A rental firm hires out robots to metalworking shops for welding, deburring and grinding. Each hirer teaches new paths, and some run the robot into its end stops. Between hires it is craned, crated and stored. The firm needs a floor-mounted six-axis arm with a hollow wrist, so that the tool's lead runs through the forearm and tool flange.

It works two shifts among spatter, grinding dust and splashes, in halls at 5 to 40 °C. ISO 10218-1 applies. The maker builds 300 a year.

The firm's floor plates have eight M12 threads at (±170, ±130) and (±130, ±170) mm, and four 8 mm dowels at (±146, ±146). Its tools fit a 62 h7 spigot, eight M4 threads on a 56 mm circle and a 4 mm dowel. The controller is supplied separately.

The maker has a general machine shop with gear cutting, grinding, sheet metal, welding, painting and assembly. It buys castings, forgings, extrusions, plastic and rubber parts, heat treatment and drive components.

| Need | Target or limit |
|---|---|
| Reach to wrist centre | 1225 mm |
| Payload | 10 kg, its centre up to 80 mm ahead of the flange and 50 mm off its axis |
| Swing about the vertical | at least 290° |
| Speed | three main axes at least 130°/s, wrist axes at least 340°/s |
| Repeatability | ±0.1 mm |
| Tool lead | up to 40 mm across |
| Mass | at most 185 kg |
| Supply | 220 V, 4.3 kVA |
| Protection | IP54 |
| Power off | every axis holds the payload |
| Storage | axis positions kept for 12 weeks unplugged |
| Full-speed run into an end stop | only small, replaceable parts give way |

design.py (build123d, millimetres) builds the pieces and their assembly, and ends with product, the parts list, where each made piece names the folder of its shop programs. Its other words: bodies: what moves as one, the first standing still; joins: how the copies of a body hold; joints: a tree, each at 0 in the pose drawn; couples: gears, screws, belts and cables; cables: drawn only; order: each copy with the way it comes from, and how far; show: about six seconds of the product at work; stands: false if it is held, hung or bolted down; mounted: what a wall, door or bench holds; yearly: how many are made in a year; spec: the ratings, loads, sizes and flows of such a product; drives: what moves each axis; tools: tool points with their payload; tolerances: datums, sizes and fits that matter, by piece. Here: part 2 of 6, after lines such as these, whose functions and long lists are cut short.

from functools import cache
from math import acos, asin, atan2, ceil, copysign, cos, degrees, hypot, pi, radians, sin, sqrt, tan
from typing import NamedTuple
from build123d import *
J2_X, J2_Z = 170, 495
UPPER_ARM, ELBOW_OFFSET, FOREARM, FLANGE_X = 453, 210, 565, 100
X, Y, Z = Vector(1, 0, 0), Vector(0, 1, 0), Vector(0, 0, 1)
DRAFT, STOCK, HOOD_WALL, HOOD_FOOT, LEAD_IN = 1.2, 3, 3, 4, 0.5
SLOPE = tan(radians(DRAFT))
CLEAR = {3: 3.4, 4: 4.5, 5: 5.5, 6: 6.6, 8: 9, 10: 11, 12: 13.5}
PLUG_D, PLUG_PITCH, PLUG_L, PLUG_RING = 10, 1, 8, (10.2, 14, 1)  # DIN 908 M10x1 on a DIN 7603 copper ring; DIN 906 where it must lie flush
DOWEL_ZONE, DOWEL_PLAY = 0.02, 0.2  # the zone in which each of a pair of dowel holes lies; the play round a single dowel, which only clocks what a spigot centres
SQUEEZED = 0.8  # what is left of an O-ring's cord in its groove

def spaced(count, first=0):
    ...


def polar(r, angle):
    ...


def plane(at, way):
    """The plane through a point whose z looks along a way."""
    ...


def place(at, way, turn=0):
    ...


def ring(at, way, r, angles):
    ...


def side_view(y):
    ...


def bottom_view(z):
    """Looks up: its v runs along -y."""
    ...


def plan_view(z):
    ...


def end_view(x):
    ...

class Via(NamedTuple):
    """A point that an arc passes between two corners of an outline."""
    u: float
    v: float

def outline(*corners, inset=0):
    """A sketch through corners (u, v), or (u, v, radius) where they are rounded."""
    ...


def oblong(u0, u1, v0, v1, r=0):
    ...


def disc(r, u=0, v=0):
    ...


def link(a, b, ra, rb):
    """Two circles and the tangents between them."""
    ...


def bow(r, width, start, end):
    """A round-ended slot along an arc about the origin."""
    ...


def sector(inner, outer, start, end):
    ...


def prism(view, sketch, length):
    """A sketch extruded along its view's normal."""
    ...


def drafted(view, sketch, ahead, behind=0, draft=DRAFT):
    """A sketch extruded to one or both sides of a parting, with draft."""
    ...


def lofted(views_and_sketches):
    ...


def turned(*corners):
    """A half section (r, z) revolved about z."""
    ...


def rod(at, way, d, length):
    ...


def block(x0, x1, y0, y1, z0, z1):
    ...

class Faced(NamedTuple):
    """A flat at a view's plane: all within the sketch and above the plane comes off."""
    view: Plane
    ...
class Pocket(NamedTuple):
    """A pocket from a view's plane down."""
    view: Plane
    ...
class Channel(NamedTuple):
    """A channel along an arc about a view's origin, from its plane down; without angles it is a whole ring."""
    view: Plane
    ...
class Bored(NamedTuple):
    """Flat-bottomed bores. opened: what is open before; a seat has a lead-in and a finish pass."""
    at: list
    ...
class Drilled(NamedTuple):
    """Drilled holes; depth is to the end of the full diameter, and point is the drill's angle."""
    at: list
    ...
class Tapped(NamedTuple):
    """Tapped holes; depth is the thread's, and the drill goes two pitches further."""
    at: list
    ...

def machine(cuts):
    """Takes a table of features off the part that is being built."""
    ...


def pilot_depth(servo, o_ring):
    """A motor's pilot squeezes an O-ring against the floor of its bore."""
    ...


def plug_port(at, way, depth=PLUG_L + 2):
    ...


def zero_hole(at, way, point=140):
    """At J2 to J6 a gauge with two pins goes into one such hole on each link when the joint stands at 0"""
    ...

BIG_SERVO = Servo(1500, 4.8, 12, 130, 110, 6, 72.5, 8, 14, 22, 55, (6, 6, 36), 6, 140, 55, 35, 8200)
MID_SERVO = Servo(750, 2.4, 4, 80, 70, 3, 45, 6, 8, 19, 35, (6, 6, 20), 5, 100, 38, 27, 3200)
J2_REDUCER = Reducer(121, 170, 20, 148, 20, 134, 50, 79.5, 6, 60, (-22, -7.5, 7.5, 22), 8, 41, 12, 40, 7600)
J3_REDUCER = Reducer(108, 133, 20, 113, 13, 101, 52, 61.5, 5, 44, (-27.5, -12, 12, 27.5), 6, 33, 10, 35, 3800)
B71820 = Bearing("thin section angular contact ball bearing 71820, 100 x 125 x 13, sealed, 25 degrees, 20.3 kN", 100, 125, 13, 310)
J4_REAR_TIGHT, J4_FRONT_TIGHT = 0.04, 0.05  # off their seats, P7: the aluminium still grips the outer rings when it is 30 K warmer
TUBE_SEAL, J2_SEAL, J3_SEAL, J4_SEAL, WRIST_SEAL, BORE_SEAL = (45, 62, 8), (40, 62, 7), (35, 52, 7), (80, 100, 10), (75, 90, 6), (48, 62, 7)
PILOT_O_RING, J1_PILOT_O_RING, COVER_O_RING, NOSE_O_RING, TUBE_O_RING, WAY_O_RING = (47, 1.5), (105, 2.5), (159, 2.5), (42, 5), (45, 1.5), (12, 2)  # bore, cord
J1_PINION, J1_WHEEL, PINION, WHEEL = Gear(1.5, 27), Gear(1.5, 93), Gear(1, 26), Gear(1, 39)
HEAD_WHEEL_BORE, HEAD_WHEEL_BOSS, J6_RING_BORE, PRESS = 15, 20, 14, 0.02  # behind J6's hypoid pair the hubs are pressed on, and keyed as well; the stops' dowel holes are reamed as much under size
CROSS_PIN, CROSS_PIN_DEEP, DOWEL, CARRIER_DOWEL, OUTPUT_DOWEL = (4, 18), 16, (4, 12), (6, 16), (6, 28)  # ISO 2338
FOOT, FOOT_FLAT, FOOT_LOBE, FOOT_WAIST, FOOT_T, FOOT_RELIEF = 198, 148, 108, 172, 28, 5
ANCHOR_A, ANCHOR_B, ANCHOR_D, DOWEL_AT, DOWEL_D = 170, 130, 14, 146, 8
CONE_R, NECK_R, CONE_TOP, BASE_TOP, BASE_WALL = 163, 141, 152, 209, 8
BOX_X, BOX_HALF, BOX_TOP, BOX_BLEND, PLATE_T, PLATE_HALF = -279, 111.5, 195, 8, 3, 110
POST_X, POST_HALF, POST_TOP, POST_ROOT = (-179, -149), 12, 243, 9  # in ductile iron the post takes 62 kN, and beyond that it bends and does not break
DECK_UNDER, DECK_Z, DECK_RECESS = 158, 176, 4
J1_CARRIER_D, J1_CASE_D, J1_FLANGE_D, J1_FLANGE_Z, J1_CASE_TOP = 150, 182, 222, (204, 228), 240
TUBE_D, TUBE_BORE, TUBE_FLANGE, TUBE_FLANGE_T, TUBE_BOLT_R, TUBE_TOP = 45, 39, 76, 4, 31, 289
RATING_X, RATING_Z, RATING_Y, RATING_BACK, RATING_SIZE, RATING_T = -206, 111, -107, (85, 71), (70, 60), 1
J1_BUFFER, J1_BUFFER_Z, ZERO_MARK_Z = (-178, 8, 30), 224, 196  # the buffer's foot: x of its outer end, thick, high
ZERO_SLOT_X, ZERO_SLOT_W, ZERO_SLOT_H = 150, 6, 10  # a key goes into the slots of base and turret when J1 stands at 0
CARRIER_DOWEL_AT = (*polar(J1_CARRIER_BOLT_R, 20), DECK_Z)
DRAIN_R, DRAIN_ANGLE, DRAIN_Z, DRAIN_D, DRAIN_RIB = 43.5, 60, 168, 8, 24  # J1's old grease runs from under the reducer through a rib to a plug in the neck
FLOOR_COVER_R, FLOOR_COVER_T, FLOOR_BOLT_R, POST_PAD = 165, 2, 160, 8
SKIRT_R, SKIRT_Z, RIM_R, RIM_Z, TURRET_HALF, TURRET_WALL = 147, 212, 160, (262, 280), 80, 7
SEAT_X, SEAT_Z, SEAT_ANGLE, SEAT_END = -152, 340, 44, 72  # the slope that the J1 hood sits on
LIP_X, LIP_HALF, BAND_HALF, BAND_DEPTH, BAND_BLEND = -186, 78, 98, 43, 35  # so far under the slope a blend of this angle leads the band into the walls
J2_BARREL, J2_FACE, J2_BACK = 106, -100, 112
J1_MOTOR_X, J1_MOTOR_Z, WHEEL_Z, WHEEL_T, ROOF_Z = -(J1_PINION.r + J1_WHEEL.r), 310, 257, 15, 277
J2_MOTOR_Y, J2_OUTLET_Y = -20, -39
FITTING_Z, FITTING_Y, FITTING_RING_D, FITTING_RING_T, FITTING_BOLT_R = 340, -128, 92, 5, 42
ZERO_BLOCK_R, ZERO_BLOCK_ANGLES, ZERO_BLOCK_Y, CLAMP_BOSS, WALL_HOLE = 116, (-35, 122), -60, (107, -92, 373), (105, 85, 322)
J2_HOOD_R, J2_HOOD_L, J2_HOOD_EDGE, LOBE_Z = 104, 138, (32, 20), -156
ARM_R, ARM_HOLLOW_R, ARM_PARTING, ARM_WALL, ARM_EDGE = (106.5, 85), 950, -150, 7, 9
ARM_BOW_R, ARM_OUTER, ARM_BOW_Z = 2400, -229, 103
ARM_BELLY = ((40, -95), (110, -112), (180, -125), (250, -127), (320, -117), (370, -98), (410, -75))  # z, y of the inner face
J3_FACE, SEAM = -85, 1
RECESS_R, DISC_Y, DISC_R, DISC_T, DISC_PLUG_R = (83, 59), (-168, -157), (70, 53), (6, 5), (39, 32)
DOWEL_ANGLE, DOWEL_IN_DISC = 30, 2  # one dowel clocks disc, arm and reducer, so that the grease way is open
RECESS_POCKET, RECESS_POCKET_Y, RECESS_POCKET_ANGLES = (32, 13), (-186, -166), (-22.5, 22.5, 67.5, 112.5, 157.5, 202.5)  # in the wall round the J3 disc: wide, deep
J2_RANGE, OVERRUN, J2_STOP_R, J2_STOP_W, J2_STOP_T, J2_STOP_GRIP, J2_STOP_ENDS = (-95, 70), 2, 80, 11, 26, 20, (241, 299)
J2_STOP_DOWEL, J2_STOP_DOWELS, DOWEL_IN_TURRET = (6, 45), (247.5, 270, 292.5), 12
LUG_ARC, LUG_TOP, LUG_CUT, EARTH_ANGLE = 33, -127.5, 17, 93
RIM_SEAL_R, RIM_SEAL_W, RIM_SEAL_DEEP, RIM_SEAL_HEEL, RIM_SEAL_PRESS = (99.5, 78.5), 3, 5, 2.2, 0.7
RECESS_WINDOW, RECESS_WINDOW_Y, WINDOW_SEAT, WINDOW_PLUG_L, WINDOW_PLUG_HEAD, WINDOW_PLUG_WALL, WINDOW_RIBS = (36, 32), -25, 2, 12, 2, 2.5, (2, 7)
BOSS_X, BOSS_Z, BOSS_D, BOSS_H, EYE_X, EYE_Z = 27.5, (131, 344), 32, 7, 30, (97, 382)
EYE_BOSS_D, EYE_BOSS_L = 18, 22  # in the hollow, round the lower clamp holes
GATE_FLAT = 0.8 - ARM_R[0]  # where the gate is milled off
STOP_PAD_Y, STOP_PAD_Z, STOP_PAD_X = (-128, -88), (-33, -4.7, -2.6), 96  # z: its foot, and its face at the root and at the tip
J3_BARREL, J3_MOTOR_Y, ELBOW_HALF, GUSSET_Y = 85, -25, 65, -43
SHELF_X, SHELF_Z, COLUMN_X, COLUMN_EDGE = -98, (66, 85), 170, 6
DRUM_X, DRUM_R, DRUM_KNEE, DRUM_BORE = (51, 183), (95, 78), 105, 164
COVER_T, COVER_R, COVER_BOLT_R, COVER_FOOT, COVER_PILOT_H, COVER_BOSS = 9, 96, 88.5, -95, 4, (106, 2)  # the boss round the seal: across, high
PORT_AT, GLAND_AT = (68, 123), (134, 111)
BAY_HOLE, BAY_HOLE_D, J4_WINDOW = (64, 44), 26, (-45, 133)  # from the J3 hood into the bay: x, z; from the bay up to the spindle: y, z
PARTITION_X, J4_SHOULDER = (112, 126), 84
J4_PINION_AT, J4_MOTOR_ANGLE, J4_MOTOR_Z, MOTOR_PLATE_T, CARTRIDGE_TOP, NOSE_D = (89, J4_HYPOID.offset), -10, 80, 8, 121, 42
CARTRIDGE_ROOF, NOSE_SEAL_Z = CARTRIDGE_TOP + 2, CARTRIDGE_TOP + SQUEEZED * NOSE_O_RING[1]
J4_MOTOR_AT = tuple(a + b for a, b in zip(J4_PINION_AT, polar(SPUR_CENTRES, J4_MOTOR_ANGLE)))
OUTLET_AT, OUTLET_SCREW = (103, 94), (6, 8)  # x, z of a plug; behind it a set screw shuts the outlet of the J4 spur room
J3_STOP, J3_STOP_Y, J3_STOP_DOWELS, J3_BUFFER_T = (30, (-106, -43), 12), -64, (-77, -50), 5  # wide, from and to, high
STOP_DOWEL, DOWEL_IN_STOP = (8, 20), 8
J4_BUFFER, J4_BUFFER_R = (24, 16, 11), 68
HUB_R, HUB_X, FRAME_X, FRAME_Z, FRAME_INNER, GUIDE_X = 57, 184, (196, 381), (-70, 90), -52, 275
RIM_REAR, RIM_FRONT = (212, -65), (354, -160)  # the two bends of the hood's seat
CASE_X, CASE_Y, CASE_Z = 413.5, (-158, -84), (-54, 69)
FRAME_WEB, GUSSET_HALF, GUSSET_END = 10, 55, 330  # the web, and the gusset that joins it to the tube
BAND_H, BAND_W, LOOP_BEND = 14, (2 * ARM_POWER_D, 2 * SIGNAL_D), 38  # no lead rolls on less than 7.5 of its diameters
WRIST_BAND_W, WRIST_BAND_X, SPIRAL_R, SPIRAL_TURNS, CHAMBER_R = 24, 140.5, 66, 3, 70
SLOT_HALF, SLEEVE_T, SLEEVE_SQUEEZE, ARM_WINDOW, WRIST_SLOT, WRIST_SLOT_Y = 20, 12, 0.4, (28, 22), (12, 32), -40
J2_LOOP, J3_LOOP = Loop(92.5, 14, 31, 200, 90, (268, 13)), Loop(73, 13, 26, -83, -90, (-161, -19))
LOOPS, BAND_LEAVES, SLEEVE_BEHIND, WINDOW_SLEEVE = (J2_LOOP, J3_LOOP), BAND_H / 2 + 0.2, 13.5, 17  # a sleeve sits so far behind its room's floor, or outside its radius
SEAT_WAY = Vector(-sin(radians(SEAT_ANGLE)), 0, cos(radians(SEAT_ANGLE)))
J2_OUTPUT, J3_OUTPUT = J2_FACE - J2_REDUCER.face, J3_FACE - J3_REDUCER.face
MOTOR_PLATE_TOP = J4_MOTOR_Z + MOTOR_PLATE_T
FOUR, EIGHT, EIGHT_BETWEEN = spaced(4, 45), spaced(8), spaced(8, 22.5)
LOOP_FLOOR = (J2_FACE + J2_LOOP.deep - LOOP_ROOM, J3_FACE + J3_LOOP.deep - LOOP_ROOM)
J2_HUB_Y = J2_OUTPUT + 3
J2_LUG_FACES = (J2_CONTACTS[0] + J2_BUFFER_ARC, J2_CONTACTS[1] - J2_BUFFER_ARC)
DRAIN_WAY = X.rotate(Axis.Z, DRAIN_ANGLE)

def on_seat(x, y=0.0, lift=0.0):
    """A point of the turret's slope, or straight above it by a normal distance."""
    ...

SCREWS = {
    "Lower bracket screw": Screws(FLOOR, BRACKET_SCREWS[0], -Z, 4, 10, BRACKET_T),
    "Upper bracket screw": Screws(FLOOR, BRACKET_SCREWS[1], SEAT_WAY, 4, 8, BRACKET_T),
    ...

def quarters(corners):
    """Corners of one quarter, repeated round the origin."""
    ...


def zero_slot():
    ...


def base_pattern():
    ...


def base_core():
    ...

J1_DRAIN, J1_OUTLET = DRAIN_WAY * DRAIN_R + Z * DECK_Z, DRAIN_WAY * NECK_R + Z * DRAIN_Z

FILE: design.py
BASE_CUTS = {
    **{f"foot pad {k + 1}": Faced(bottom_view(0), Rot(0, 0, 90 * k) * oblong(FOOT_LOBE - 20, FOOT + 60, FOOT_LOBE - 20, FOOT + 60)) for k in range(4)},
    "deck underside": Faced(plane((0, 0, DECK_UNDER), -Z), disc(J1_CARRIER_D / 2 + 12)),
    "deck top": Faced(plan_view(DECK_Z + DECK_RECESS), disc(J1_CARRIER_D / 2 + 18)),
    "connector face": Faced(plane((BOX_X, 0, (FOOT_T + BOX_TOP) / 2), -X), oblong(-180, 180, -130, 130), 8),
    **{f"{name} buffer face": Faced(plane((sum(POST_X) / 2, s * POST_HALF, J1_BUFFER_Z), Y * s), oblong(-20, 20, -19.5, 19.5)) for name, s in (("left", 1), ("right", -1))},
    "rating plate flat": Pocket(plane((RATING_X, -BOX_HALF, RATING_Z), -Y), oblong(-46, 46, -39, 39, 8.5), BOX_HALF + RATING_Y),
    "zero slot": Pocket(plan_view(BASE_TOP), zero_slot(), BASE_TOP - ZERO_MARK_Z + 0.5),
    "carrier seat": Bored([(0, 0, DECK_Z + DECK_RECESS)], Z, J1_CARRIER_D, DECK_RECESS, TUBE_D - 2 * STOCK, True),
    "floor cover recess": Bored([(0, 0, FOOT_RELIEF)], -Z, 2 * FLOOR_COVER_R + 2, FLOOR_COVER_T, 2 * CONE_R - 18),
    "tube O-ring seat": Bored([(0, 0, DECK_UNDER)], -Z, TUBE_D + 4, SQUEEZED * TUBE_O_RING[1], TUBE_D - 2 * STOCK),
    "tube bore": Bored([(0, 0, DECK_UNDER + SQUEEZED * TUBE_O_RING[1])], -Z, TUBE_D, DECK_Z - DECK_UNDER + STOCK + DECK_RECESS + 1, TUBE_D - 2 * STOCK, True),
    "anchor holes": Drilled([(*p, 0) for p in quarters([(ANCHOR_A, ANCHOR_B), (ANCHOR_B, ANCHOR_A)])], -Z, ANCHOR_D, FOOT_T + 0.5),
    # one round hole places the base, the slot across from it sets its angle, and the other two clear their dowels
    "dowel hole": Drilled([(DOWEL_AT, DOWEL_AT, 0)], -Z, DOWEL_D, FOOT_T + 2, True),
    "dowel slot": Pocket(bottom_view(0), Pos(-DOWEL_AT, DOWEL_AT) * Rot(0, 0, -45) * link((-2, 0), (2, 0), DOWEL_D / 2, DOWEL_D / 2), FOOT_T + 2),
    "opened dowel holes": Drilled([(DOWEL_AT, -DOWEL_AT, 0), (-DOWEL_AT, DOWEL_AT, 0)], -Z, DOWEL_D + 2, FOOT_T + 2),
    "carrier bolt holes": SCREWS["J1 carrier screw"].clear._replace(depth=DECK_Z - DECK_UNDER + STOCK + DECK_RECESS + 1),
    "tube screws": SCREWS["Tube screw"].tapped,
    "carrier dowel hole": Drilled([CARRIER_DOWEL_AT], Z, CARRIER_DOWEL[0] + DOWEL_PLAY, CARRIER_DOWEL[1] / 2 + 1),
    "drain hole": Drilled([J1_DRAIN], Z, 6, DECK_Z - DRAIN_Z),
    "grease outlet": plug_port([J1_OUTLET], DRAIN_WAY, PLUG_L + 3),
    "drain way": Drilled([J1_OUTLET], DRAIN_WAY, DRAIN_D, NECK_R - DRAIN_R + 3, point=118),
    "earth screw": SCREWS["Base earth screw"].tapped,
    "bracket screws": SCREWS["Lower bracket screw"].tapped,
    "floor cover screws": SCREWS["Floor cover screw"].tapped,
    "plate screws": SCREWS["Plate screw"].tapped,
    "rating plate screws": SCREWS["Rating screw"].tapped._replace(depth=9),
    "buffer screws": Tapped([Vector(p) + Y for p in SCREWS["Left buffer screw"].at], Y, 5, 2 * POST_HALF + 3),
}


def make_base():
    with BuildPart() as base:
        add(base_pattern())
        add(base_core(), mode=Mode.SUBTRACT)
        machine(BASE_CUTS)
    return base.part


# ================================================================ turret
def band_half(x):
    return LIP_HALF + (BAND_HALF - LIP_HALF) * (x - LIP_X - 8) / (SEAT_END - LIP_X - 8)


def band_blend(side):
    """The plane of the blend under the band; it looks out of the metal."""
    rear, front = (on_seat(x, side * band_half(x), -BAND_DEPTH) for x in (LIP_X, SEAT_END))
    down = -SEAT_WAY * cos(radians(BAND_BLEND)) - Y * side * sin(radians(BAND_BLEND))
    return Plane(rear, z_dir=(front - rear).cross(down) * side)


def pad(view, sketch, height, edge):
    """A drafted pad with a round edge."""
    with BuildPart() as part:
        extrude(sketch, amount=height, taper=DRAFT)
        fillet(part.faces().sort_by(Axis.Z)[-1].edges(), edge)
    return view * part.part


def both_walls(shape):
    return [shape, shape.mirror(Plane.XZ)]


def seat_plan(inset=0, end=SEAT_END):
    """The turret's top, and the J1 hood's foot, seen from above."""
    half = band_half(end)
    return outline((end, -half), (end, half), (LIP_X + 8, LIP_HALF, 9), Via(LIP_X, 0), (LIP_X + 8, -LIP_HALF, 9), inset=inset)


def under_seat(lift=0.0):
    """All below the turret's slope and the flat behind it."""
    knee = SEAT_X - lift * tan(radians(SEAT_ANGLE / 2))
    top = on_seat(300, lift=lift)
    return prism(side_view(150), outline((-260, 200), (top.X, 200), (top.X, top.Z), (knee, SEAT_Z + lift), (-260, SEAT_Z + lift)), 300)


def j2_hood_section(inset=0):
    """About the J2 axis: a circle, and a lobe below it for the cables."""
    r = J2_HOOD_R
    return outline((-r, 0), (-r, LOBE_Z, 30), (-18, LOBE_Z, 30), (*polar(r, -76), 30), Via(*polar(r, 50)), inset=inset)


NECK = ((276, 159, 93), (290, 160.5, 89.5), (310, 163, 88.5), (332, 168.5, 89), (355, 181, 90.5), (378, 199.5, 93), (400, 219, 96), (425, 238, 98), (460, 248, 98), (500, 250, 98), (545, 250, 98))  # z, front, half width


def neck(wall=0):
    """The turret's body: flat sides, and a round front that flares into the rim and into the J2 barrel."""
    with BuildPart() as part:
        for z, front, half in NECK:
            tip, side = front - wall * min(1.35, 1 + (front - NECK[0][1]) / 90), TURRET_HALF - wall
            corners = [(-146, -side), (front - 105, -side), (tip - 24, wall - half, 50 - wall)]
            add(plan_view(z) * outline(*corners, Via(tip, 0), *[(x, -y, *r) for x, y, *r in corners[::-1]]))
        loft()
    return part.part


@cache
def turret_pattern():
    top, knee, rim = on_seat(SEAT_END, lift=STOCK + 1), SEAT_Z + STOCK + 1, RIM_Z[1] - 3
    slope = [(SEAT_X - 1.6, knee), (top.X, top.Z), (J2_X - 45, top.Z)]
    with BuildPart() as turret:
        add(neck())
        add(under_seat(-20), mode=Mode.INTERSECT)
        add(turned((0, SKIRT_Z - STOCK - 12), (SKIRT_R, SKIRT_Z - STOCK), (SKIRT_R, RIM_Z[0] - 1.5, 3), (RIM_R, RIM_Z[0], 2), (RIM_R, RIM_Z[1] - 1.5, 2), (TURRET_HALF - 10, RIM_Z[1] + 2.5), (0, RIM_Z[1] + 2.5)))
        # the band that carries the J1 hood stands proud of the walls
        with BuildPart():
            add(drafted(side_view(0), outline((LIP_X - 4, knee), *slope, (J2_X - 45, top.Z - 60), (-103, rim), (-157, rim), Via(-166, 298), (LIP_X - 4, 310)), BAND_HALF + 8, BAND_HALF + 8))
            add(prism(plan_view(rim), seat_plan(end=J2_X - 75), 320), mode=Mode.INTERSECT)
            for side in (-1, 1):
                split(bisect_by=band_blend(side), keep=Keep.BOTTOM)
        add(drafted(side_view(0), disc(J2_BARREL, J2_X, J2_Z), STOCK - J2_FACE, J2_BACK + STOCK))
        add(drafted(side_view(0), Pos(J2_X, J2_Z) * outline((-J2_BARREL - 1, 0), (-J2_BARREL - 1, LOBE_Z - 3, 32), (-16, LOBE_Z - 3, 32), (32, -96), (0, 0)), 0, J2_BACK + STOCK))
        # the fitting's boss, the rib opposite and the low pads beside them
        r = FITTING_RING_D / 2 + 3
        add(drafted(side_view(-TURRET_HALF + 10), outline((-r, rim - 2), (r, rim - 2), (r, FITTING_Z), Via(0, FITTING_Z + r), (-r, FITTING_Z)), -FITTING_Y - TURRET_HALF + 10 + STOCK))
        add(pad(plane((0, TURRET_HALF - 10, 0), Y), oblong(-36, -4, -374, 9 - rim, 9), 50, 7))
        add(both_walls(pad(side_view(10 - TURRET_HALF), oblong(-77, 76, rim - 6, 299, 5), 26, 4)))
        # the lug that meets the J1 buffers, the two blocks on the J2 barrel and the boss of a conduit clamp
        add(drafted(side_view(0), oblong(SKIRT_R - 6, RIM_R + 1, SKIRT_Z - STOCK - 1, RIM_Z[0] + 8), 10, 10))
        add([drafted(side_view(ZERO_BLOCK_Y), zero_block(angle), ZERO_BLOCK_Y - J2_FACE - 1) for angle in ZERO_BLOCK_ANGLES])
        add(drafted(side_view(-50), disc(10, *CLAMP_BOSS[::2]), -50 - CLAMP_BOSS[1]))
    return turret.part


def zero_block(angle):
    return Pos(J2_X, J2_Z) * Rot(0, 0, angle) * outline((95, -24), (ZERO_BLOCK_R, -9), (ZERO_BLOCK_R, 9), (95, 24))


def j2_rod(d, y0, y1):
    return rod((J2_X, y0, J2_Z), Y, d, y1 - y0)


J2_OUTLET = Vector(J2_X, J2_OUTLET_Y, J2_Z + J2_BARREL)  # J2's old grease comes out at a flush plug on top of the barrel


@cache
def turret_core():
    inner, floor, room = TURRET_HALF - TURRET_WALL, ROOF_Z + 8, J2_BARREL - 9
    motor = (J1_MOTOR_X, 0, floor - 1)
    on_j2 = lambda *corners: place((J2_X, 0, J2_Z), Y) * turned(*corners)
    with BuildPart() as core:
        # the bay of the J1 motor and the harness
        add(neck(TURRET_WALL))
        with BuildPart():
            add(prism(plan_view(floor), seat_plan(inset=TURRET_WALL + 1, end=J2_X - 75), 300))
            add([under_seat(-41), block(-200, -90, -100, 100, 0, 600)], mode=Mode.SUBTRACT)
        add(under_seat(-11), mode=Mode.INTERSECT)
        add([block(-200, 200, -100, 100, 200, floor), block(-200, -136, -100, 100, 200, J1_MOTOR_Z - 3), block(50, 300, -100, 100, 535, 700)], mode=Mode.SUBTRACT)
        add(prism(plan_view(J1_MOTOR_Z - 3), oblong(-162, 24, 1 - inner, inner - 1, 12), 280))
        add(prism(side_view(-inner + 5), outline((-40, 293, 6), (40, 293, 6), (40, FITTING_Z), Via(0, FITTING_Z + 40), (-40, FITTING_Z)), -FITTING_Y - inner - 10))
        add(rod((0, -inner, FITTING_Z), -Y, 66, 100))
        # the J1 motor's pedestal, the hub of the tube's seal, and the J2 barrel stand in it
        add([rod(motor, Z, BIG_SERVO.pilot + 14, J1_MOTOR_Z + STOCK - floor + 1), rod((0, 0, floor - 1), Z, TUBE_SEAL[1] + 14, 6)], mode=Mode.SUBTRACT)
        add([rod(p, Z, 24, J1_MOTOR_Z + STOCK - floor + 1) for p in ring(motor, Z, BIG_SERVO.bolt_r, FOUR)], mode=Mode.SUBTRACT)
        add([j2_rod(2 * room + 14, J2_FACE, J2_BACK), rod(Vector(WALL_HOLE) + Y * 8, -Y, 18, 24)], mode=Mode.SUBTRACT)
        # the barrel: a hollow behind the loop's room, open to the bay beside the boss of the slot
        web, (first, last), reach = J2_FACE + J2_LOOP.deep + 8, J2_LOOP.slot_ends, J2_LOOP.width / 2 - 2.5
        with BuildPart():
            add(on_j2((82, web, 4), (room + 2, web, 4), (room + 2, J2_MOTOR_Y - 18, 4), (82, J2_MOTOR_Y - 18, 4)))
            add(prism(side_view(J2_MOTOR_Y - 19), Pos(J2_X, J2_Z) * sector(87, 116, first - 22, last + 24), J2_MOTOR_Y - 19 - web))
            add(prism(side_view(J2_MOTOR_Y + 10), Pos(J2_X, J2_Z) * sector(85, 116, first - 8, last + 2), 40))
            add(prism(side_view(web - 1), Pos(J2_X, J2_Z) * bow(J2_LOOP.r, J2_LOOP.width + 12, first, last), -SLEEVE_BEHIND - SLEEVE_T + 7), mode=Mode.SUBTRACT)
            add(rod(J2_OUTLET, -Z, 2 * PLUG_D, 30), mode=Mode.SUBTRACT)
        # the slot, the loop's room, the reducer seat with its grease room, and the motor room with its lobe
        add(prism(side_view(J2_MOTOR_Y - 19), Pos(J2_X, J2_Z) * bow(J2_LOOP.r, J2_LOOP.slot_width - 2 * STOCK, first, last), J2_MOTOR_Y - 19 - J2_FACE - 20))
        add(on_j2((0, J2_FACE - 40), (J2_LOOP.r + reach, J2_FACE - 40), (J2_LOOP.r + reach, web - 8 - STOCK), (J2_LOOP.r - reach, web - 8 - STOCK), (J2_LOOP.r - reach, J2_FACE - STOCK), (0, J2_FACE - STOCK)))
        add(on_j2((0, J2_FACE - 40), (J2_REDUCER.case / 2 - STOCK, J2_FACE - 40), (J2_REDUCER.case / 2 - STOCK, J2_FACE + 20), (75, J2_FACE + 24), (75, J2_MOTOR_Y - 18, 5), (23, J2_MOTOR_Y - 18), (23, J2_MOTOR_Y - STOCK), (40, J2_MOTOR_Y - STOCK), (42, J2_MOTOR_Y + STOCK),
                  (81, J2_MOTOR_Y + STOCK), (85, J2_MOTOR_Y - 5), (room, J2_MOTOR_Y - 5, 4), (room, J2_BACK - 24), (90, J2_BACK - 16), (90, J2_BACK + 60), (0, J2_BACK + 60)))
        add(prism(side_view(J2_BACK - 17), Pos(J2_X, J2_Z) * outline((-96, -30, 6), (-96, LOBE_Z + 7, 22), (-21, LOBE_Z + 7, 22), (24, -88, 6)), J2_BACK - 27))
        add(block(J2_X - 108, J2_X - 88, 10, inner - 1, J2_Z - 55, J2_Z - 30))
        add(prism(side_view(J2_BACK + 40), Pos(J2_X, J2_Z) * outline((-95, -58, 6), (-95, LOBE_Z + 10, 20), (-32, LOBE_Z + 10, 12), (-16, -58, 6)), 60))
        # under the turret: the skirt's well, the reducer seat and the gear room
        seat, well, flange = J1_CASE_D / 2 - STOCK, SKIRT_R - TURRET_WALL, J1_FLANGE_D / 2
        with BuildPart():
            add(turned((0, SKIRT_Z - 40), (well, SKIRT_Z - 40), (well, RIM_Z[0] + 9, 5), (flange - 6, RIM_Z[0] + 9, 4), (flange - 6, 261), (flange + 1, 254), (flange + 2, J1_FLANGE_Z[1] - STOCK), (seat, J1_FLANGE_Z[1] - STOCK),
                       (seat, J1_CASE_TOP + 10), (seat + 9, WHEEL_Z + 2), (seat + 9, ROOF_Z - 2.5, 5), (44, ROOF_Z - 1), (40, ROOF_Z - STOCK), (22, ROOF_Z - STOCK), (22, floor + 10), (0, floor + 10)))
            add(rod((J1_MOTOR_X - 8, 0, J1_CASE_TOP - 5), Z, 52, 50) - rod((0, 0, 0), Z, 2 * flange - 14, 300), mode=Mode.SUBTRACT)
        add(Pos(J1_MOTOR_X, 0, 0) * turned((0, J1_CASE_TOP + 3), (25, J1_CASE_TOP + 3), (25, floor + 1), (48, floor + 4, 4), (48, J1_MOTOR_Z + 8), (0, J1_MOTOR_Z + 8)))
    return core.part


ZERO_WAY, TOP_BLOCK_WAY = (X.rotate(Axis.Y, -angle) for angle in ZERO_BLOCK_ANGLES)
BLOCK_HOLES = [[Vector(J2_X, y, J2_Z) + way * (ZERO_BLOCK_R - (ZERO_BLOCK_Y - y - 4) * SLOPE) for y in (-88, -70)] for way in (ZERO_WAY, TOP_BLOCK_WAY)]
J1_PORTS = [(-18, s * 55, ROOF_Z + 8) for s in (-1, 1)]  # grease inlet and vent under the J1 hood, between motor and panel
J2_DOWEL_SPOTS = ring((J2_X, J2_FACE, J2_Z), -Y, J2_REDUCER.bolt_r, J2_STOP_DOWELS)
TURRET_CUTS = {
    "skirt edge": Faced(bottom_view(SKIRT_Z), disc(RIM_R + 20), 8),
    "J1 case face": Faced(plane((0, 0, J1_FLANGE_Z[1]), -Z), disc(J1_FLANGE_D / 2 + 16)),
    "seal face": Faced(bottom_view(ROOF_Z), disc(J1_WHEEL.r + 6), STOCK + 1),
    "J1 motor face": Faced(plan_view(J1_MOTOR_Z), oblong(J1_MOTOR_X - 68, J1_MOTOR_X + 68, -68, 68, 25.5)),
    "hood flat": Faced(plan_view(SEAT_Z), oblong(-230, SEAT_X, -110, 110), 6),
    "hood slope": Faced(plane(on_seat(SEAT_X), SEAT_WAY), oblong(0, 322, -130, 130), 7),
    "J2 case face": Faced(plane((J2_X, J2_FACE, J2_Z), -Y), disc(J2_BARREL + 22)),
    "fitting face": Faced(plane((0, FITTING_Y, FITTING_Z), -Y), oblong(-88, 88, -57, 85), STOCK + 1),
    "J2 hood face": Faced(plane((J2_X, J2_BACK, J2_Z), Y), oblong(-150, 170, -170, 195)),
    "J2 motor face": Faced(plane((J2_X, J2_MOTOR_Y, J2_Z), Y), disc(88)),
    "zero slot": Pocket(bottom_view(SKIRT_Z), zero_slot(), ZERO_SLOT_H),
    "J1 case seat": Bored([(0, 0, J1_FLANGE_Z[1])], -Z, J1_CASE_D, J1_CASE_TOP - J1_FLANGE_Z[1] + 2, J1_CASE_D - 2 * STOCK, True),
    "J2 datum bore": Bored([(J2_X, J2_MOTOR_Y - 18, J2_Z)], -Y, 50, 16, 46, True, False),
    "tube seal seat": Bored([(0, 0, ROOF_Z)], -Z, TUBE_SEAL[1], TUBE_SEAL[2], 44, True),
    "J1 datum bore": Bored([(0, 0, ROOF_Z)], -Z, 50, 15, 44, True, False),
    "J1 motor pilot": Bored([(J1_MOTOR_X, 0, J1_MOTOR_Z)], Z, BIG_SERVO.pilot, pilot_depth(BIG_SERVO, J1_PILOT_O_RING), 96, True),
    "J2 case seat": Bored([(J2_X, J2_FACE, J2_Z)], -Y, J2_REDUCER.case, J2_REDUCER.spigot_l + 5, J2_REDUCER.case - 2 * STOCK, True),
    "J2 motor pilot": Bored([(J2_X, J2_MOTOR_Y, J2_Z)], Y, BIG_SERVO.pilot, BIG_SERVO.pilot_h + 1, 46, True),
    "J2 seal seat": Bored([(J2_X, J2_MOTOR_Y - BIG_SERVO.pilot_h - 1, J2_Z)], Y, J2_SEAL[1], J2_SEAL[2] + 1, 46, True),
    "loop room": Channel(plane((J2_X, J2_FACE, J2_Z), -Y), J2_LOOP.r, J2_LOOP.width, J2_LOOP.deep),
    "harness slot": Channel(plane((J2_X, J2_FACE + J2_LOOP.deep, J2_Z), -Y), J2_LOOP.r, J2_LOOP.slot_width, SLEEVE_BEHIND + SLEEVE_T + 2, J2_LOOP.slot_ends),
    "J1 grease ports": plug_port(J1_PORTS, Z),
    "J2 grease outlet": plug_port([J2_OUTLET], Z, PLUG_L + 3),
    "J2 grease way": Drilled([J2_OUTLET], Z, DRAIN_D, 38, point=118),
    "J2 stop dowel holes": Drilled(J2_DOWEL_SPOTS, -Y, J2_STOP_DOWEL[0] - PRESS, DOWEL_IN_TURRET + 2, True),
    "J1 case screws": SCREWS["J1 case screw"].tapped,
    "J1 motor screws": SCREWS["J1 motor screw"].tapped,
    "J2 case screws": SCREWS["J2 case screw"].tapped,
    "J2 stop screws": SCREWS["J2 stop screw"].tapped,
    "bracket screws": SCREWS["Upper bracket screw"].tapped,
    "panel screws": SCREWS["J1 panel screw"].tapped,
    "J2 motor screws": SCREWS["J2 motor screw"].tapped,
    "J2 hood screws": SCREWS["J2 hood screw"].tapped,
    "fitting ring screws": SCREWS["Fitting ring screw"].tapped,
    "hood rear screws": SCREWS["J1 hood rear screw"].tapped,
    "hood top screws": SCREWS["J1 hood top screw"].tapped,
    "cable clamp hole": Tapped([CLAMP_BOSS], -Y, 8, 10),
    "J2 zero hole": zero_hole(BLOCK_HOLES[0][0], ZERO_WAY, 118),
    "gauge screw": Tapped(BLOCK_HOLES[0][1:], ZERO_WAY, 4, 8),

    "top block holes": Tapped(BLOCK_HOLES[1], TOP_BLOCK_WAY, 4, 8),
    "wall hole": Tapped([Vector(WALL_HOLE) + Y * 2], Y, 5, 10),
    "rear rim hole": Tapped([(-RIM_R, 0, sum(RIM_Z) / 2)], -X, 8, 10),
    "front rim hole": Tapped([(RIM_R + 1, 0, sum(RIM_Z) / 2)], X, 8, 10),
}


def make_turret():
    with BuildPart() as turret:
        add(turret_pattern())
        add(turret_core(), mode=Mode.SUBTRACT)
        machine(TURRET_CUTS)
    return turret.part


# ================================================================ upper arm
ARM_ENDS = (0, UPPER_ARM)
ARM_LEAN = degrees(acos((ARM_R[0] - ARM_R[1]) / UPPER_ARM))
HOLLOW_Z = ((ARM_HOLLOW_R + ARM_R[0]) ** 2 - (ARM_HOLLOW_R + ARM_R[1]) ** 2 + UPPER_ARM ** 2) / (2 * UPPER_ARM)
HOLLOW_X = sqrt((ARM_HOLLOW_R + ARM_R[0]) ** 2 - HOLLOW_Z ** 2)


def arm_back(z):
    """The straight rear edge."""
    return -(ARM_R[0] - z * cos(radians(ARM_LEAN))) / sin(radians(ARM_LEAN))


def arm_front(z):
    """The hollow front edge."""
    return HOLLOW_X - sqrt(ARM_HOLLOW_R ** 2 - (z - HOLLOW_Z) ** 2)


def arm_outer(z):
    """The bowed outer face."""
    return ARM_OUTER + ARM_BOW_R - sqrt(ARM_BOW_R ** 2 - (z - ARM_BOW_Z) ** 2)


def arm_outline():
    low, high = degrees(atan2(HOLLOW_Z, HOLLOW_X)), degrees(atan2(HOLLOW_Z - UPPER_ARM, HOLLOW_X))
    on = lambda end, angle: (polar(ARM_R[end], angle)[0], ARM_ENDS[end] + polar(ARM_R[end], angle)[1])
    return outline(on(0, 90 + ARM_LEAN), Via(*on(0, 270)), on(0, low), Via(arm_front(HOLLOW_Z), HOLLOW_Z), on(1, high), Via(*on(1, 90)), on(1, 90 + ARM_LEAN))


def both_sides(shape):
    return [shape, shape.mirror(Plane.YZ)]


def stop_pad():
    """A pad that meets the J3 buffer flat on."""
    low, root, tip = (UPPER_ARM + z for z in STOP_PAD_Z)
    return outline((74, low), (STOP_PAD_X - 6, low, 2), (STOP_PAD_X, tip, 1.5), (79, root))


# Where the lugs of J2's stop begin and end, in the arm.
J2_LUGS = ((J2_LUG_FACES[0], J2_LUG_FACES[0] + LUG_ARC), (J2_LUG_FACES[1] - LUG_ARC, J2_LUG_FACES[1]))
LUG_ROUND = degrees(2 * asin(LUG_CUT / 4 / J2_STOP_R))
WINDOW_VIEWS = [plane((0, y + RECESS_WINDOW_Y, z + s * (r + WINDOW_SEAT)), Z * s) for y, z, r, s in zip(DISC_Y, ARM_ENDS, RECESS_R, (1, -1))]


def recess_window(grow=0):
    u, v = (size / 2 + grow for size in RECESS_WINDOW)
    return oblong(-u, u, -v, v, 7 + grow)


@cache
def upper_arm_pattern():
    seams = (J2_FACE - SEAM, J3_FACE - SEAM)
    with BuildPart() as arm:
        add(drafted(side_view(ARM_PARTING), arm_outline(), ARM_PARTING - ARM_OUTER + 5, seams[1] + STOCK - ARM_PARTING))
        add(rod((-150, ARM_OUTER + ARM_BOW_R, ARM_BOW_Z), X, 2 * ARM_BOW_R, 300), mode=Mode.INTERSECT)
        chamfer(arm.faces().sort_by(lambda f: f.center().Y)[0].edges(), ARM_EDGE)
        # the inner side is scooped out between the two barrels, with a broad bevel on each edge
        with BuildPart(mode=Mode.SUBTRACT):
            for z, y in ARM_BELLY:
                a, b = arm_back(z) + 30, arm_front(z) - 30
                add(plan_view(z) * outline((a - 45, y - 33), (a, y), (b, y), (b + 45, y - 33), (b + 45, -40), (a - 45, -40)))
            loft()
            for z, r in zip(ARM_ENDS, ARM_R):
                add(drafted(side_view(ARM_PARTING - 20), disc(r + 1.5, 0, z), 0, 150), mode=Mode.SUBTRACT)
        add(rod((0, seams[0] + STOCK, 0), Y, 2 * ARM_R[0] + 30, 40), mode=Mode.SUBTRACT)
        for z in BOSS_Z:
            for x in (-BOSS_X, BOSS_X):
                add(drafted(side_view(arm_outer(z) + 4), disc(BOSS_D / 2 + 0.5, x, z), BOSS_H + 4, draft=3))
        add(both_sides(drafted(side_view(STOP_PAD_Y[0]), stop_pad(), 0, STOP_PAD_Y[1] - STOP_PAD_Y[0])))
    return arm.part


@cache
def upper_arm_core():
    with BuildPart() as core:
        for z, y in ARM_BELLY[:-1]:
            a, b, outer, y = arm_back(z) + ARM_WALL + 1, arm_front(z) - ARM_WALL - 1, arm_outer(z) + ARM_WALL, min(y, -104) - ARM_WALL
            add(plan_view(z + (z == ARM_BELLY[-2][0]) * 14) * outline((a, y - 20), (a, outer + 7), (a + 7, outer), (b - 7, outer), (b, outer + 7), (b, y - 20), (b - 25, y), (a + 25, y)))
        loft()
        for z, r in zip(ARM_ENDS, ARM_R):
            add(rod((0, -260, z), Y, 2 * r - 1, 200), mode=Mode.SUBTRACT)
        for x in (-1, 1):
            for z in BOSS_Z:
                add(rod((x * BOSS_X, -260, z), Y, 20, arm_outer(z) + 273), mode=Mode.SUBTRACT)
            add(rod((x * EYE_X, arm_outer(EYE_Z[0]), EYE_Z[0]), Y, EYE_BOSS_D, EYE_BOSS_L), mode=Mode.SUBTRACT)
        for end, (z, reducer, output) in enumerate(zip(ARM_ENDS, (J2_REDUCER, J3_REDUCER), (J2_OUTPUT, J3_OUTPUT))):
            loop, floor, hub, up = LOOPS[end], LOOP_FLOOR[end], output + 3 + STOCK, 1 - 2 * end
            wall = loop.r + loop.width / 2 - STOCK
            with BuildPart():
                add(place((0, 0, z), Y) * turned((0, hub), (wall, hub, 3), (wall, -50), (0, -50)))
                if not end:
                    add([prism(side_view(LUG_TOP + STOCK), sector(J2_STOP_R - 8, wall + 1, a - 5, b + 5), LUG_TOP + STOCK - hub + 1) for a, b in J2_LUGS], mode=Mode.SUBTRACT)
            add(place((0, 0, z), Y) * turned((0, -260), (RECESS_R[end] + 1, -260), (RECESS_R[end] - 1, DISC_Y[end] - STOCK, 3), (0, DISC_Y[end] - STOCK)))
            # windows from the hollow into the loop's room, through a boss for the sleeve, and into the recess
            view, (wide, high), out = plan_view(z + up * (loop.r + WINDOW_SLEEVE)), ARM_WINDOW, SLEEVE_T + 1
            window = lambda grow, flare=0: Pos(0, floor + BAND_H / 2 + 0.5) * oblong(-wide / 2 - grow - flare, wide / 2 + grow + flare, -high / 2 - grow, high / 2 + grow, 5 + grow)
            add(prism(view.offset(-up * 6), window(6, 5), up * (out + 6)), mode=Mode.SUBTRACT)
            add(prism(view, window(0), up * (out + 3)))
            add(lofted([(view, window(0)), (view.offset(-up * 8), window(0, 8)), (view.offset(-up * 19), window(0, 8))]))
            add(prism(view.offset(-up * 19), oblong(-wide / 2 - 8, wide / 2 + 8, floor + 8, hub + 6, 2), up * 5))
            add([prism(WINDOW_VIEWS[end], recess_window(), 33), prism(WINDOW_VIEWS[end], recess_window(4), -20)])
        pocket = prism(plan_view(RECESS_R[1] - 8), oblong(-RECESS_POCKET[0] / 2, RECESS_POCKET[0] / 2, *RECESS_POCKET_Y, 4), RECESS_POCKET[1] + 8)
        add([Pos(0, 0, UPPER_ARM) * Rot(0, 90 - angle, 0) * pocket for angle in RECESS_POCKET_ANGLES])
    return core.part


# Each grease way passes the arm between its disc and its reducer, with an O-ring on either face.
WAY_MOUTHS = [(Vector(0, y, z - r), way) for z, r, *faces in zip(ARM_ENDS, DISC_PLUG_R, DISC_Y, (J2_OUTPUT, J3_OUTPUT)) for y, way in zip(faces, (-Y, Y))]
ARM_DOWELS = [ring((0, y, z), -Y, r, [DOWEL_ANGLE])[0] for y, z, r in zip(DISC_Y, ARM_ENDS, DISC_PLUG_R)]
UPPER_ARM_CUTS = {
    "J2 rim": Faced(plane((0, J2_FACE - SEAM, 0), Y), disc(ARM_R[0] + 16)),
    "J3 rim": Faced(plane((0, J3_FACE - SEAM, UPPER_ARM), Y), disc(ARM_R[1] + 30)),
    "J2 lug tops": Pocket(plane((0, J2_FACE - SEAM, 0), Y), disc(J2_LOOP.r + J2_LOOP.width / 2), J2_FACE - SEAM - LUG_TOP),
    "J2 hub face": Pocket(plane((0, LUG_TOP + STOCK, 0), Y), disc(J2_STOP_R - 5), LUG_TOP + STOCK - J2_HUB_Y),
    "J3 hub face": Faced(plane((0, J3_OUTPUT + 3, UPPER_ARM), Y), disc(J3_LOOP.r - 8)),
    **{f"way of the stop {k + 1}": Channel(plane((0, LUG_TOP, 0), Y), J2_STOP_R, LUG_CUT, LUG_TOP - J2_HUB_Y, (LUG_ROUND - b, -LUG_ROUND - a)) for k, (a, b) in enumerate(((J2_LUGS[0][1], J2_LUGS[1][0]), (J2_LUGS[1][1], J2_LUGS[0][0] + 360)))},
    "J2 loop room": Channel(plane((0, LUG_TOP, 0), Y), J2_LOOP.r, J2_LOOP.width, LUG_TOP - LOOP_FLOOR[0]),
    "J3 loop room": Channel(plane((0, J3_FACE - SEAM, UPPER_ARM), Y), RIM_SEAL_R[1] - LUG_CUT / 2, LUG_CUT, J3_FACE - SEAM - LOOP_FLOOR[1]),
    **{f"J{end + 2} seal seat": Bored([(0, y - SEAM, z)], Y, 2 * (r + RIM_SEAL_W), RIM_SEAL_DEEP, 2 * r, True) for end, (y, z, r) in enumerate(zip((J2_FACE, J3_FACE), ARM_ENDS, RIM_SEAL_R))},
    "earth screw": SCREWS["Arm earth screw"].tapped,
    "buffer screws": SCREWS["J2 buffer screw"].tapped,
    "J2 disc face": Faced(plane((0, DISC_Y[0], 0), -Y), disc(RECESS_R[0] - 5)),
    "J3 disc face": Faced(plane((0, DISC_Y[1], UPPER_ARM), -Y), disc(RECESS_R[1] - 4)),
    "J2 output seat": Bored([(0, J2_HUB_Y, 0)], Y, J2_REDUCER.output, 3, 0, True),
    "J3 output seat": Bored([(0, J3_OUTPUT + 3, UPPER_ARM)], Y, J3_REDUCER.output, 3, 0, True),
    **{f"{name} holes": Drilled([Vector(p) - Y * (screws.grip - t) for p in screws.at], -Y, CLEAR[screws.d], screws.grip - t + 7)
       for name, screws, t in ((n, SCREWS[n], DISC_T[n[1] == "3"]) for n in ("J2 small screw", "J2 large screw", "J3 small screw", "J3 large screw"))},
    **{f"O-ring seat {k + 1}": Bored([p], way, WAY_O_RING[0] + 2 * WAY_O_RING[1], SQUEEZED * WAY_O_RING[1]) for k, (p, way) in enumerate(WAY_MOUTHS)},
    "J2 grease hole": Drilled([(0, DISC_Y[0], -DISC_PLUG_R[0])], -Y, 11, 25),
    "J3 grease hole": Drilled([(0, DISC_Y[1], UPPER_ARM - DISC_PLUG_R[1])], -Y, 11, 27),
    "dowel holes": Drilled(ARM_DOWELS, -Y, OUTPUT_DOWEL[0] + DOWEL_PLAY, 28),
    "J2 zero hole": zero_hole(ZERO_WAY * (ARM_R[0] - (ARM_PARTING - DISC_Y[0]) * SLOPE) + Y * (DISC_Y[0] - 4), ZERO_WAY, 118),
    "J3 zero hole": zero_hole((0, LOOP_FLOOR[1] - 8, UPPER_ARM + ARM_R[1]), Z),
    **{f"{name} boss holes": Tapped([(x, arm_outer(z) - BOSS_H, z) for x in (-BOSS_X, BOSS_X)], -Y, 6, 12) for name, z in zip(("lower", "upper"), BOSS_Z)},
    **{f"{name} clamp holes": Tapped([(x, arm_outer(z) - 1, z) for x in (-EYE_X, EYE_X)], -Y, 8, 12) for name, z in zip(("lower", "upper"), EYE_Z)},
}


def make_upper_arm():
    with BuildPart() as arm:
        add(upper_arm_pattern())
        add(upper_arm_core(), mode=Mode.SUBTRACT)
        add(block(-20, 20, -220, -100, -120, GATE_FLAT), mode=Mode.SUBTRACT)
        machine(UPPER_ARM_CUTS)
    return arm.part


# ================================================================ elbow
def on_j4(x):
    return (x, 0, ELBOW_OFFSET)


def gusset():
    return outline((COLUMN_X - 0.5, SHELF_Z[0] + 4), (60, SHELF_Z[0] + 4), (60, -25), (80, -25), Via(113, 26), (COLUMN_X - 0.5, SHELF_Z[0] - 4))


def elbow_wall():
    """The J3 barrel with the block behind it, seen from the side."""
    r = J3_BARREL
    return outline((SHELF_X, SHELF_Z[1] - 2), Via(SHELF_X + 3, 35), polar(r, 186), Via(0, -r), (r, 0), (r, SHELF_Z[1] - 2))


def motor_plate_outline(grow=0):
    """Its corner is cut back beside the J3 barrel."""
    return outline((58, -7, 10), (88, -7, 10), (102, -23.5, 10), (164, -23.5, 10), (164, 58, 10), (58, 58, 10), inset=-grow)


@cache
def elbow_pattern():
    rear, front = DRUM_X[0] - STOCK - 1, DRUM_X[1] + STOCK + 1
    with BuildPart() as elbow:
        with BuildPart():
            add(place(on_j4(0), X) * turned((0, rear), (DRUM_R[0], rear), (DRUM_R[0] - 1, DRUM_KNEE, 40), (DRUM_R[1], DRUM_X[1] - 3, 4), (DRUM_R[1] - 6, front), (0, front)))
            add(drafted(side_view(0), oblong(rear + 0.2, DRUM_X[0] + 31, ELBOW_OFFSET - 37, ELBOW_OFFSET + 37, 3), DRUM_R[0] + 3, DRUM_R[0] + 3))
            add(drafted(side_view(0), oblong(rear + 0.2, DRUM_X[0] + 63, ELBOW_OFFSET + 70, ELBOW_OFFSET + 99, 2), 26, 26))
            add(drafted(side_view(0), oblong(rear + 0.4, front - 0.4, 90, 330), 110, 110), mode=Mode.INTERSECT)
        # the column, and the shelf over the J3 motor
        with BuildPart():
            add(drafted(side_view(0), outline((SHELF_X - 1, SHELF_Z[0] - STOCK), (COLUMN_X + 1, SHELF_Z[0] - STOCK), (COLUMN_X + 1, 165), (rear + 0.4, 165), (rear + 0.4, SHELF_Z[1] + 1, 6), (SHELF_X - 1, SHELF_Z[1] + 1, 2)), ELBOW_HALF, ELBOW_HALF))
            add(drafted(side_view(GUSSET_Y), gusset(), ELBOW_HALF + GUSSET_Y))
            add([prism(plan_view(0), Pos(COLUMN_X, s * ELBOW_HALF) * outline(*(polar(COLUMN_EDGE, a) for a in spaced(4))), 170) for s in (-1, 1)], mode=Mode.SUBTRACT)
        add(drafted(side_view(J3_MOTOR_Y + STOCK), elbow_wall(), ELBOW_HALF + J3_MOTOR_Y + STOCK))
        add(drafted(side_view(J3_MOTOR_Y - 20), disc(J3_BARREL - 0.7), J3_MOTOR_Y - 20 - J3_FACE + STOCK))
        add(drafted(side_view(0), oblong(-19, 19, 70, SHELF_Z[1] + STOCK + 2), 84))
        # pads for the port and the fitting, and bosses for the grease plugs
        add(drafted(side_view(-50), oblong(rear + 1.6, PORT_AT[0] + 18, PORT_AT[1] - 23, PORT_AT[1] + 23, 3), ELBOW_HALF - 50 + 2))
        add(drafted(side_view(-50), disc(25, *GLAND_AT), ELBOW_HALF - 50 + 2))
        for (x, y, z), _ in ELBOW_PLUGS[:2]:
            add(drafted(side_view(50), disc(11, x, z), 0, y - 50 + 2))
    return elbow.part


@cache
def elbow_core():
    bay = outline((40, 50, 4), (62, 26, 6), (80, 36, 6), (84, SHELF_Z[0] + 16, 4), (COLUMN_X - 9, SHELF_Z[0] + 16, 5), (COLUMN_X - 9, J4_WINDOW[1], 5), (DRUM_X[0] + 12, J4_WINDOW[1], 4), (DRUM_X[0] + 12, 102), (DRUM_X[0] + 3, 77, 4), (40, 77, 4))
    seat = J3_REDUCER.case / 2 - STOCK
    with BuildPart() as core:
        add(prism(side_view(-34), bay, ELBOW_HALF - 34 - 8))
        add([rod((0, -90, 0), Y, J3_REDUCER.case + 8, 70), rod((0, -90, 0), Y, 2 * J3_LOOP.r + J3_LOOP.width + 6, 90 + J3_FACE + J3_LOOP.deep + 5)], mode=Mode.SUBTRACT)
        add(place(on_j4(0), X) * turned((0, DRUM_X[0] - 40), (DRUM_BORE / 2 - STOCK, DRUM_X[0] - 40), (DRUM_BORE / 2 - STOCK, PARTITION_X[0] - STOCK, 8), (42, PARTITION_X[0] - STOCK), (42, PARTITION_X[1]),
                                        (CHAMBER_R + 1, PARTITION_X[1], 2), (CHAMBER_R, DRUM_X[1] - 29, 2), (66, DRUM_X[1] - 19, 4), (57, DRUM_X[1] - 19), (57, DRUM_X[1] + 40), (0, DRUM_X[1] + 40)))
        window = lambda flare: Pos(WRIST_BAND_X, J4_WINDOW[0]) * oblong(-WRIST_SLOT[1] / 2, WRIST_SLOT[1] / 2, -WRIST_SLOT[0] / 2 - flare, WRIST_SLOT[0] / 2, 5)
        add(lofted([(plan_view(J4_WINDOW[1] + z), window(flare)) for z, flare in ((-5, 0), (SLEEVE_T, 0), (42, 10))]))
        add(rod((GLAND_AT[0], -50, GLAND_AT[1]), -Y, 24, 60))
        add(place((0, 0, 0), Y) * turned((0, J3_FACE - 40), (seat, J3_FACE - 40), (seat, J3_MOTOR_Y - 20, 6), (21, J3_MOTOR_Y - 20), (21, J3_MOTOR_Y + 30), (0, J3_MOTOR_Y + 30)))
        # the room of the J4 cartridge, and the way of its motor's leads
        add(prism(plan_view(SHELF_Z[0] - 30), motor_plate_outline(-2), 30 + MOTOR_PLATE_TOP - SHELF_Z[0] - STOCK))
        add(prism(plan_view(SHELF_Z[0] - 30), link(J4_PINION_AT, J4_MOTOR_AT, 33, 25), 30 + CARTRIDGE_ROOF - SHELF_Z[0]))
        add(prism(end_view(118), outline((-46, SHELF_Z[0] + 9), (-26, SHELF_Z[0] + 3), (-26, SHELF_Z[0] - STOCK - 2), (-10, SHELF_Z[0] - STOCK - 2), (-10, J4_MOTOR_Z), (-30, J4_MOTOR_Z + 5), (-46, 99)), 28))
    return core.part


ELBOW_PLUGS = [((101, 95, ELBOW_OFFSET + 22), Y), ((101, 90, ELBOW_OFFSET - 36), Y), ((-J3_BARREL + 2, -50, 0), -X), ((OUTLET_AT[0], ELBOW_HALF - 2, OUTLET_AT[1]), Y)]
ELBOW_PORTS = {"fill": (24, 23), "drain": (24, 26), "J3": (16, 32), "outlet": (16, 14)}  # the seat across, the thread deep
ELBOW_CUTS = {
    "J3 case face": Faced(plane((0, J3_FACE, 0), -Y), disc(J3_BARREL + 30)),
    "port face": Faced(plane((PORT_AT[0], -ELBOW_HALF, PORT_AT[1]), -Y), oblong(-30, 24, -28, 21, 8.5), 8),
    "fitting face": Faced(plane((GLAND_AT[0], -ELBOW_HALF, GLAND_AT[1]), -Y), disc(28), 4),
    "J3 motor face": Faced(plane((0, J3_MOTOR_Y, 0), Y), oblong(-125, 105, -SHELF_Z[0], 110, 10.5), STOCK + 2),
    "underside": Faced(bottom_view(SHELF_Z[0]), Pos(J3_BARREL + 26, -GUSSET_Y - 25.5) * outline((-280, -150), (130, -150), (130, 25.5), (0, 25.5), Via(*polar(25.5, 130)), polar(25.5, 171), (-280, 4)), STOCK + 1),
    "stop flat": Faced(plane((0, -70, SHELF_Z[1] + 1), Z), oblong(-32, 32, -35, 85), STOCK + 2),
    "rear face": Faced(plane(on_j4(DRUM_X[0]), -X), oblong(-130, 130, -130, 114), STOCK + 2),
    "front face": Faced(plane(on_j4(DRUM_X[1]), X), disc(DRUM_R[1] + 30), STOCK + 2),
    "partition face": Faced(plane(on_j4(PARTITION_X[0]), -X), disc(62), STOCK + 1),
    "motor plate recess": Pocket(bottom_view(SHELF_Z[0]), -motor_plate_outline(0.5).rotate(Axis.X, 180), MOTOR_PLATE_TOP - SHELF_Z[0]),
    "J3 case seat": Bored([(0, J3_FACE, 0)], -Y, J3_REDUCER.case, J3_REDUCER.spigot_l + 3, J3_REDUCER.case - 2 * STOCK, True),
    "J3 datum bore": Bored([(0, J3_MOTOR_Y - 20, 0)], -Y, 46, 17, 42, True, False),
    "J3 motor pilot": Bored([(0, J3_MOTOR_Y, 0)], Y, MID_SERVO.pilot, MID_SERVO.pilot_h + 1, 42, True),
    "J3 seal seat": Bored([(0, J3_MOTOR_Y - MID_SERVO.pilot_h - 1, 0)], Y, J3_SEAL[1], J3_SEAL[2] + 2, 42, True),
    "cover seat": Bored([on_j4(DRUM_X[0])], -X, DRUM_BORE, COVER_PILOT_H + SQUEEZED * COVER_O_RING[1], DRUM_BORE - 2 * STOCK, True),
    "J4 seal seat": Bored([on_j4(PARTITION_X[0])], -X, J4_SEAL[1], J4_SEAL[2], 84, True),
    "J4 datum bore": Bored([on_j4(PARTITION_X[0])], -X, 88, PARTITION_X[1] - PARTITION_X[0] + 1, 84, True, False),
    "J4 bearing seat": Bored([on_j4(DRUM_X[1])], X, B71820.outer - J4_FRONT_TIGHT, B71820.width, 114, True),
    "J4 bearing shoulder": Bored([on_j4(DRUM_X[1])], X, 119, 22, 114),
    "nose O-ring seat": Bored([(*J4_PINION_AT, CARTRIDGE_ROOF)], -Z, NOSE_D + 12, NOSE_SEAL_Z - CARTRIDGE_ROOF),
    "cartridge seat": Bored([(*J4_PINION_AT, NOSE_SEAL_Z)], -Z, NOSE_D, 20, 0, True),
    "fitting thread": Tapped([(GLAND_AT[0], -ELBOW_HALF, GLAND_AT[1])], -Y, 32, 12, 1.5),
    "port hole": Drilled([(PORT_AT[0] + 1, -ELBOW_HALF, PORT_AT[1])], -Y, 14, 12),
    "loop room": Channel(plane((0, J3_FACE, 0), -Y), J3_LOOP.r, J3_LOOP.width, J3_LOOP.deep, (-240, 60)),
    "harness slot": Channel(plane((0, J3_MOTOR_Y, 0), Y), J3_LOOP.r, J3_LOOP.slot_width, J3_MOTOR_Y - J3_FACE - J3_LOOP.deep + 1, (-J3_LOOP.slot_ends[1], -J3_LOOP.slot_ends[0])),
    "bay hole": Bored([(BAY_HOLE[0], J3_MOTOR_Y, BAY_HOLE[1])], Y, BAY_HOLE_D, 14, 0, True),
    "stop dowel holes": Drilled([(0, y, SHELF_Z[1] + 1) for y in J3_STOP_DOWELS], Z, STOP_DOWEL[0] - PRESS, STOP_DOWEL[1] - DOWEL_IN_STOP + 2, True),
    **{f"{name} plug seat": Bored([Vector(p) + way * 6], way, d, 6) for (name, (d, _)), (p, way) in zip(ELBOW_PORTS.items(), ELBOW_PLUGS)},
    **{f"{name} plug": plug_port([p], way, depth) for (name, (_, depth)), (p, way) in zip(ELBOW_PORTS.items(), ELBOW_PLUGS)},
    **{name.lower().replace("j", "J") + "s": SCREWS[name].tapped for name in ("J3 case screw", "J3 motor screw", "J3 hood screw", "J3 panel screw", "J3 stop screw", "J4 hood screw", "Recess cover screw",
                                                                            "Motor plate screw", "Rear cover screw", "Port screw", "Elbow buffer screw")},
    "lifting eye hole": Tapped([(SHELF_X - 1, -42, 66)], -X, 10, 15),
    "J3 zero hole": zero_hole((0, -20, SHELF_Z[1] + 1), Z),
    "J4 zero hole": zero_hole((DRUM_X[1] - 7, 0, ELBOW_OFFSET + DRUM_R[1] + 1.5), Z),
}


def make_elbow():
    with BuildPart() as elbow:
        add(elbow_pattern())
        add(elbow_core(), mode=Mode.SUBTRACT)
        machine(ELBOW_CUTS)
    return elbow.part


# ================================================================ forearm frame
def beyond_rim(gap=0.0, seats=0.0, end=FRAME_X[1] - 12):
    """The hood's side of the frame's rim, seen from above."""
    return outline((FRAME_X[0] - 20, RIM_REAR[1] - seats), (RIM_REAR[0] - 2 * gap, RIM_REAR[1] - seats), (RIM_FRONT[0] - 2 * gap, RIM_FRONT[1] - seats), (end, RIM_FRONT[1] - seats), (end, -230), (FRAME_X[0] - 20, -230))


@cache
def forearm_frame_pattern():
    with BuildPart() as frame:
        add(drafted(plan_view(0), outline((FRAME_X[0] + 1, FRAME_INNER, 3), (FRAME_X[0] + 1, -180), (FRAME_X[1] - 12, -180), (FRAME_X[1] - 12, RIM_FRONT[1] - 1), (FRAME_X[1] + 1, RIM_FRONT[1] - 1, 3), (FRAME_X[1] + 1, FRAME_INNER, 3)), FRAME_Z[1], -FRAME_Z[0]))
        add(drafted(plan_view(0), oblong(FRAME_X[1] - 5, CASE_X + STOCK + 1, CASE_Y[0] - 1, CASE_Y[1] + 1, 2), CASE_Z[1], -CASE_Z[0]))
        # the hub, the tube that guides the tool's lead, and the plate that carries the J4 buffer
        with BuildPart():
            add(place((0, 0, 0), X) * turned((0, HUB_X - STOCK - 2), (HUB_R, HUB_X - STOCK - 2), (HUB_R - 1, GUIDE_X + 2), (0, GUIDE_X + 2)))
            add(drafted(plan_view(0), oblong(HUB_X - STOCK - 1, GUIDE_X, -70, 70), 70, 70), mode=Mode.INTERSECT)
        add(drafted(plan_view(0), oblong(FRAME_X[0] + 1.2, FRAME_X[0] + 16, -60, 18, 3), J4_BUFFER_R + 10))
        add(drafted(plan_view(0), oblong(FRAME_X[0] - STOCK, FRAME_X[0] + 8, -15, 15, 2), J4_BUFFER_R + 9.5))
        # a gusset fills the corners between the tube and the web, and runs out ahead of the tube
        add(drafted(plan_view(0), outline((FRAME_X[0] + 1.4, -8), (FRAME_X[0] + 1.4, FRAME_INNER - 3), (GUSSET_END, FRAME_INNER - 3), (GUSSET_END, FRAME_INNER), (GUIDE_X - 1, -22), (GUIDE_X - 1, -8)), GUSSET_HALF, GUSSET_HALF))
    return frame.part
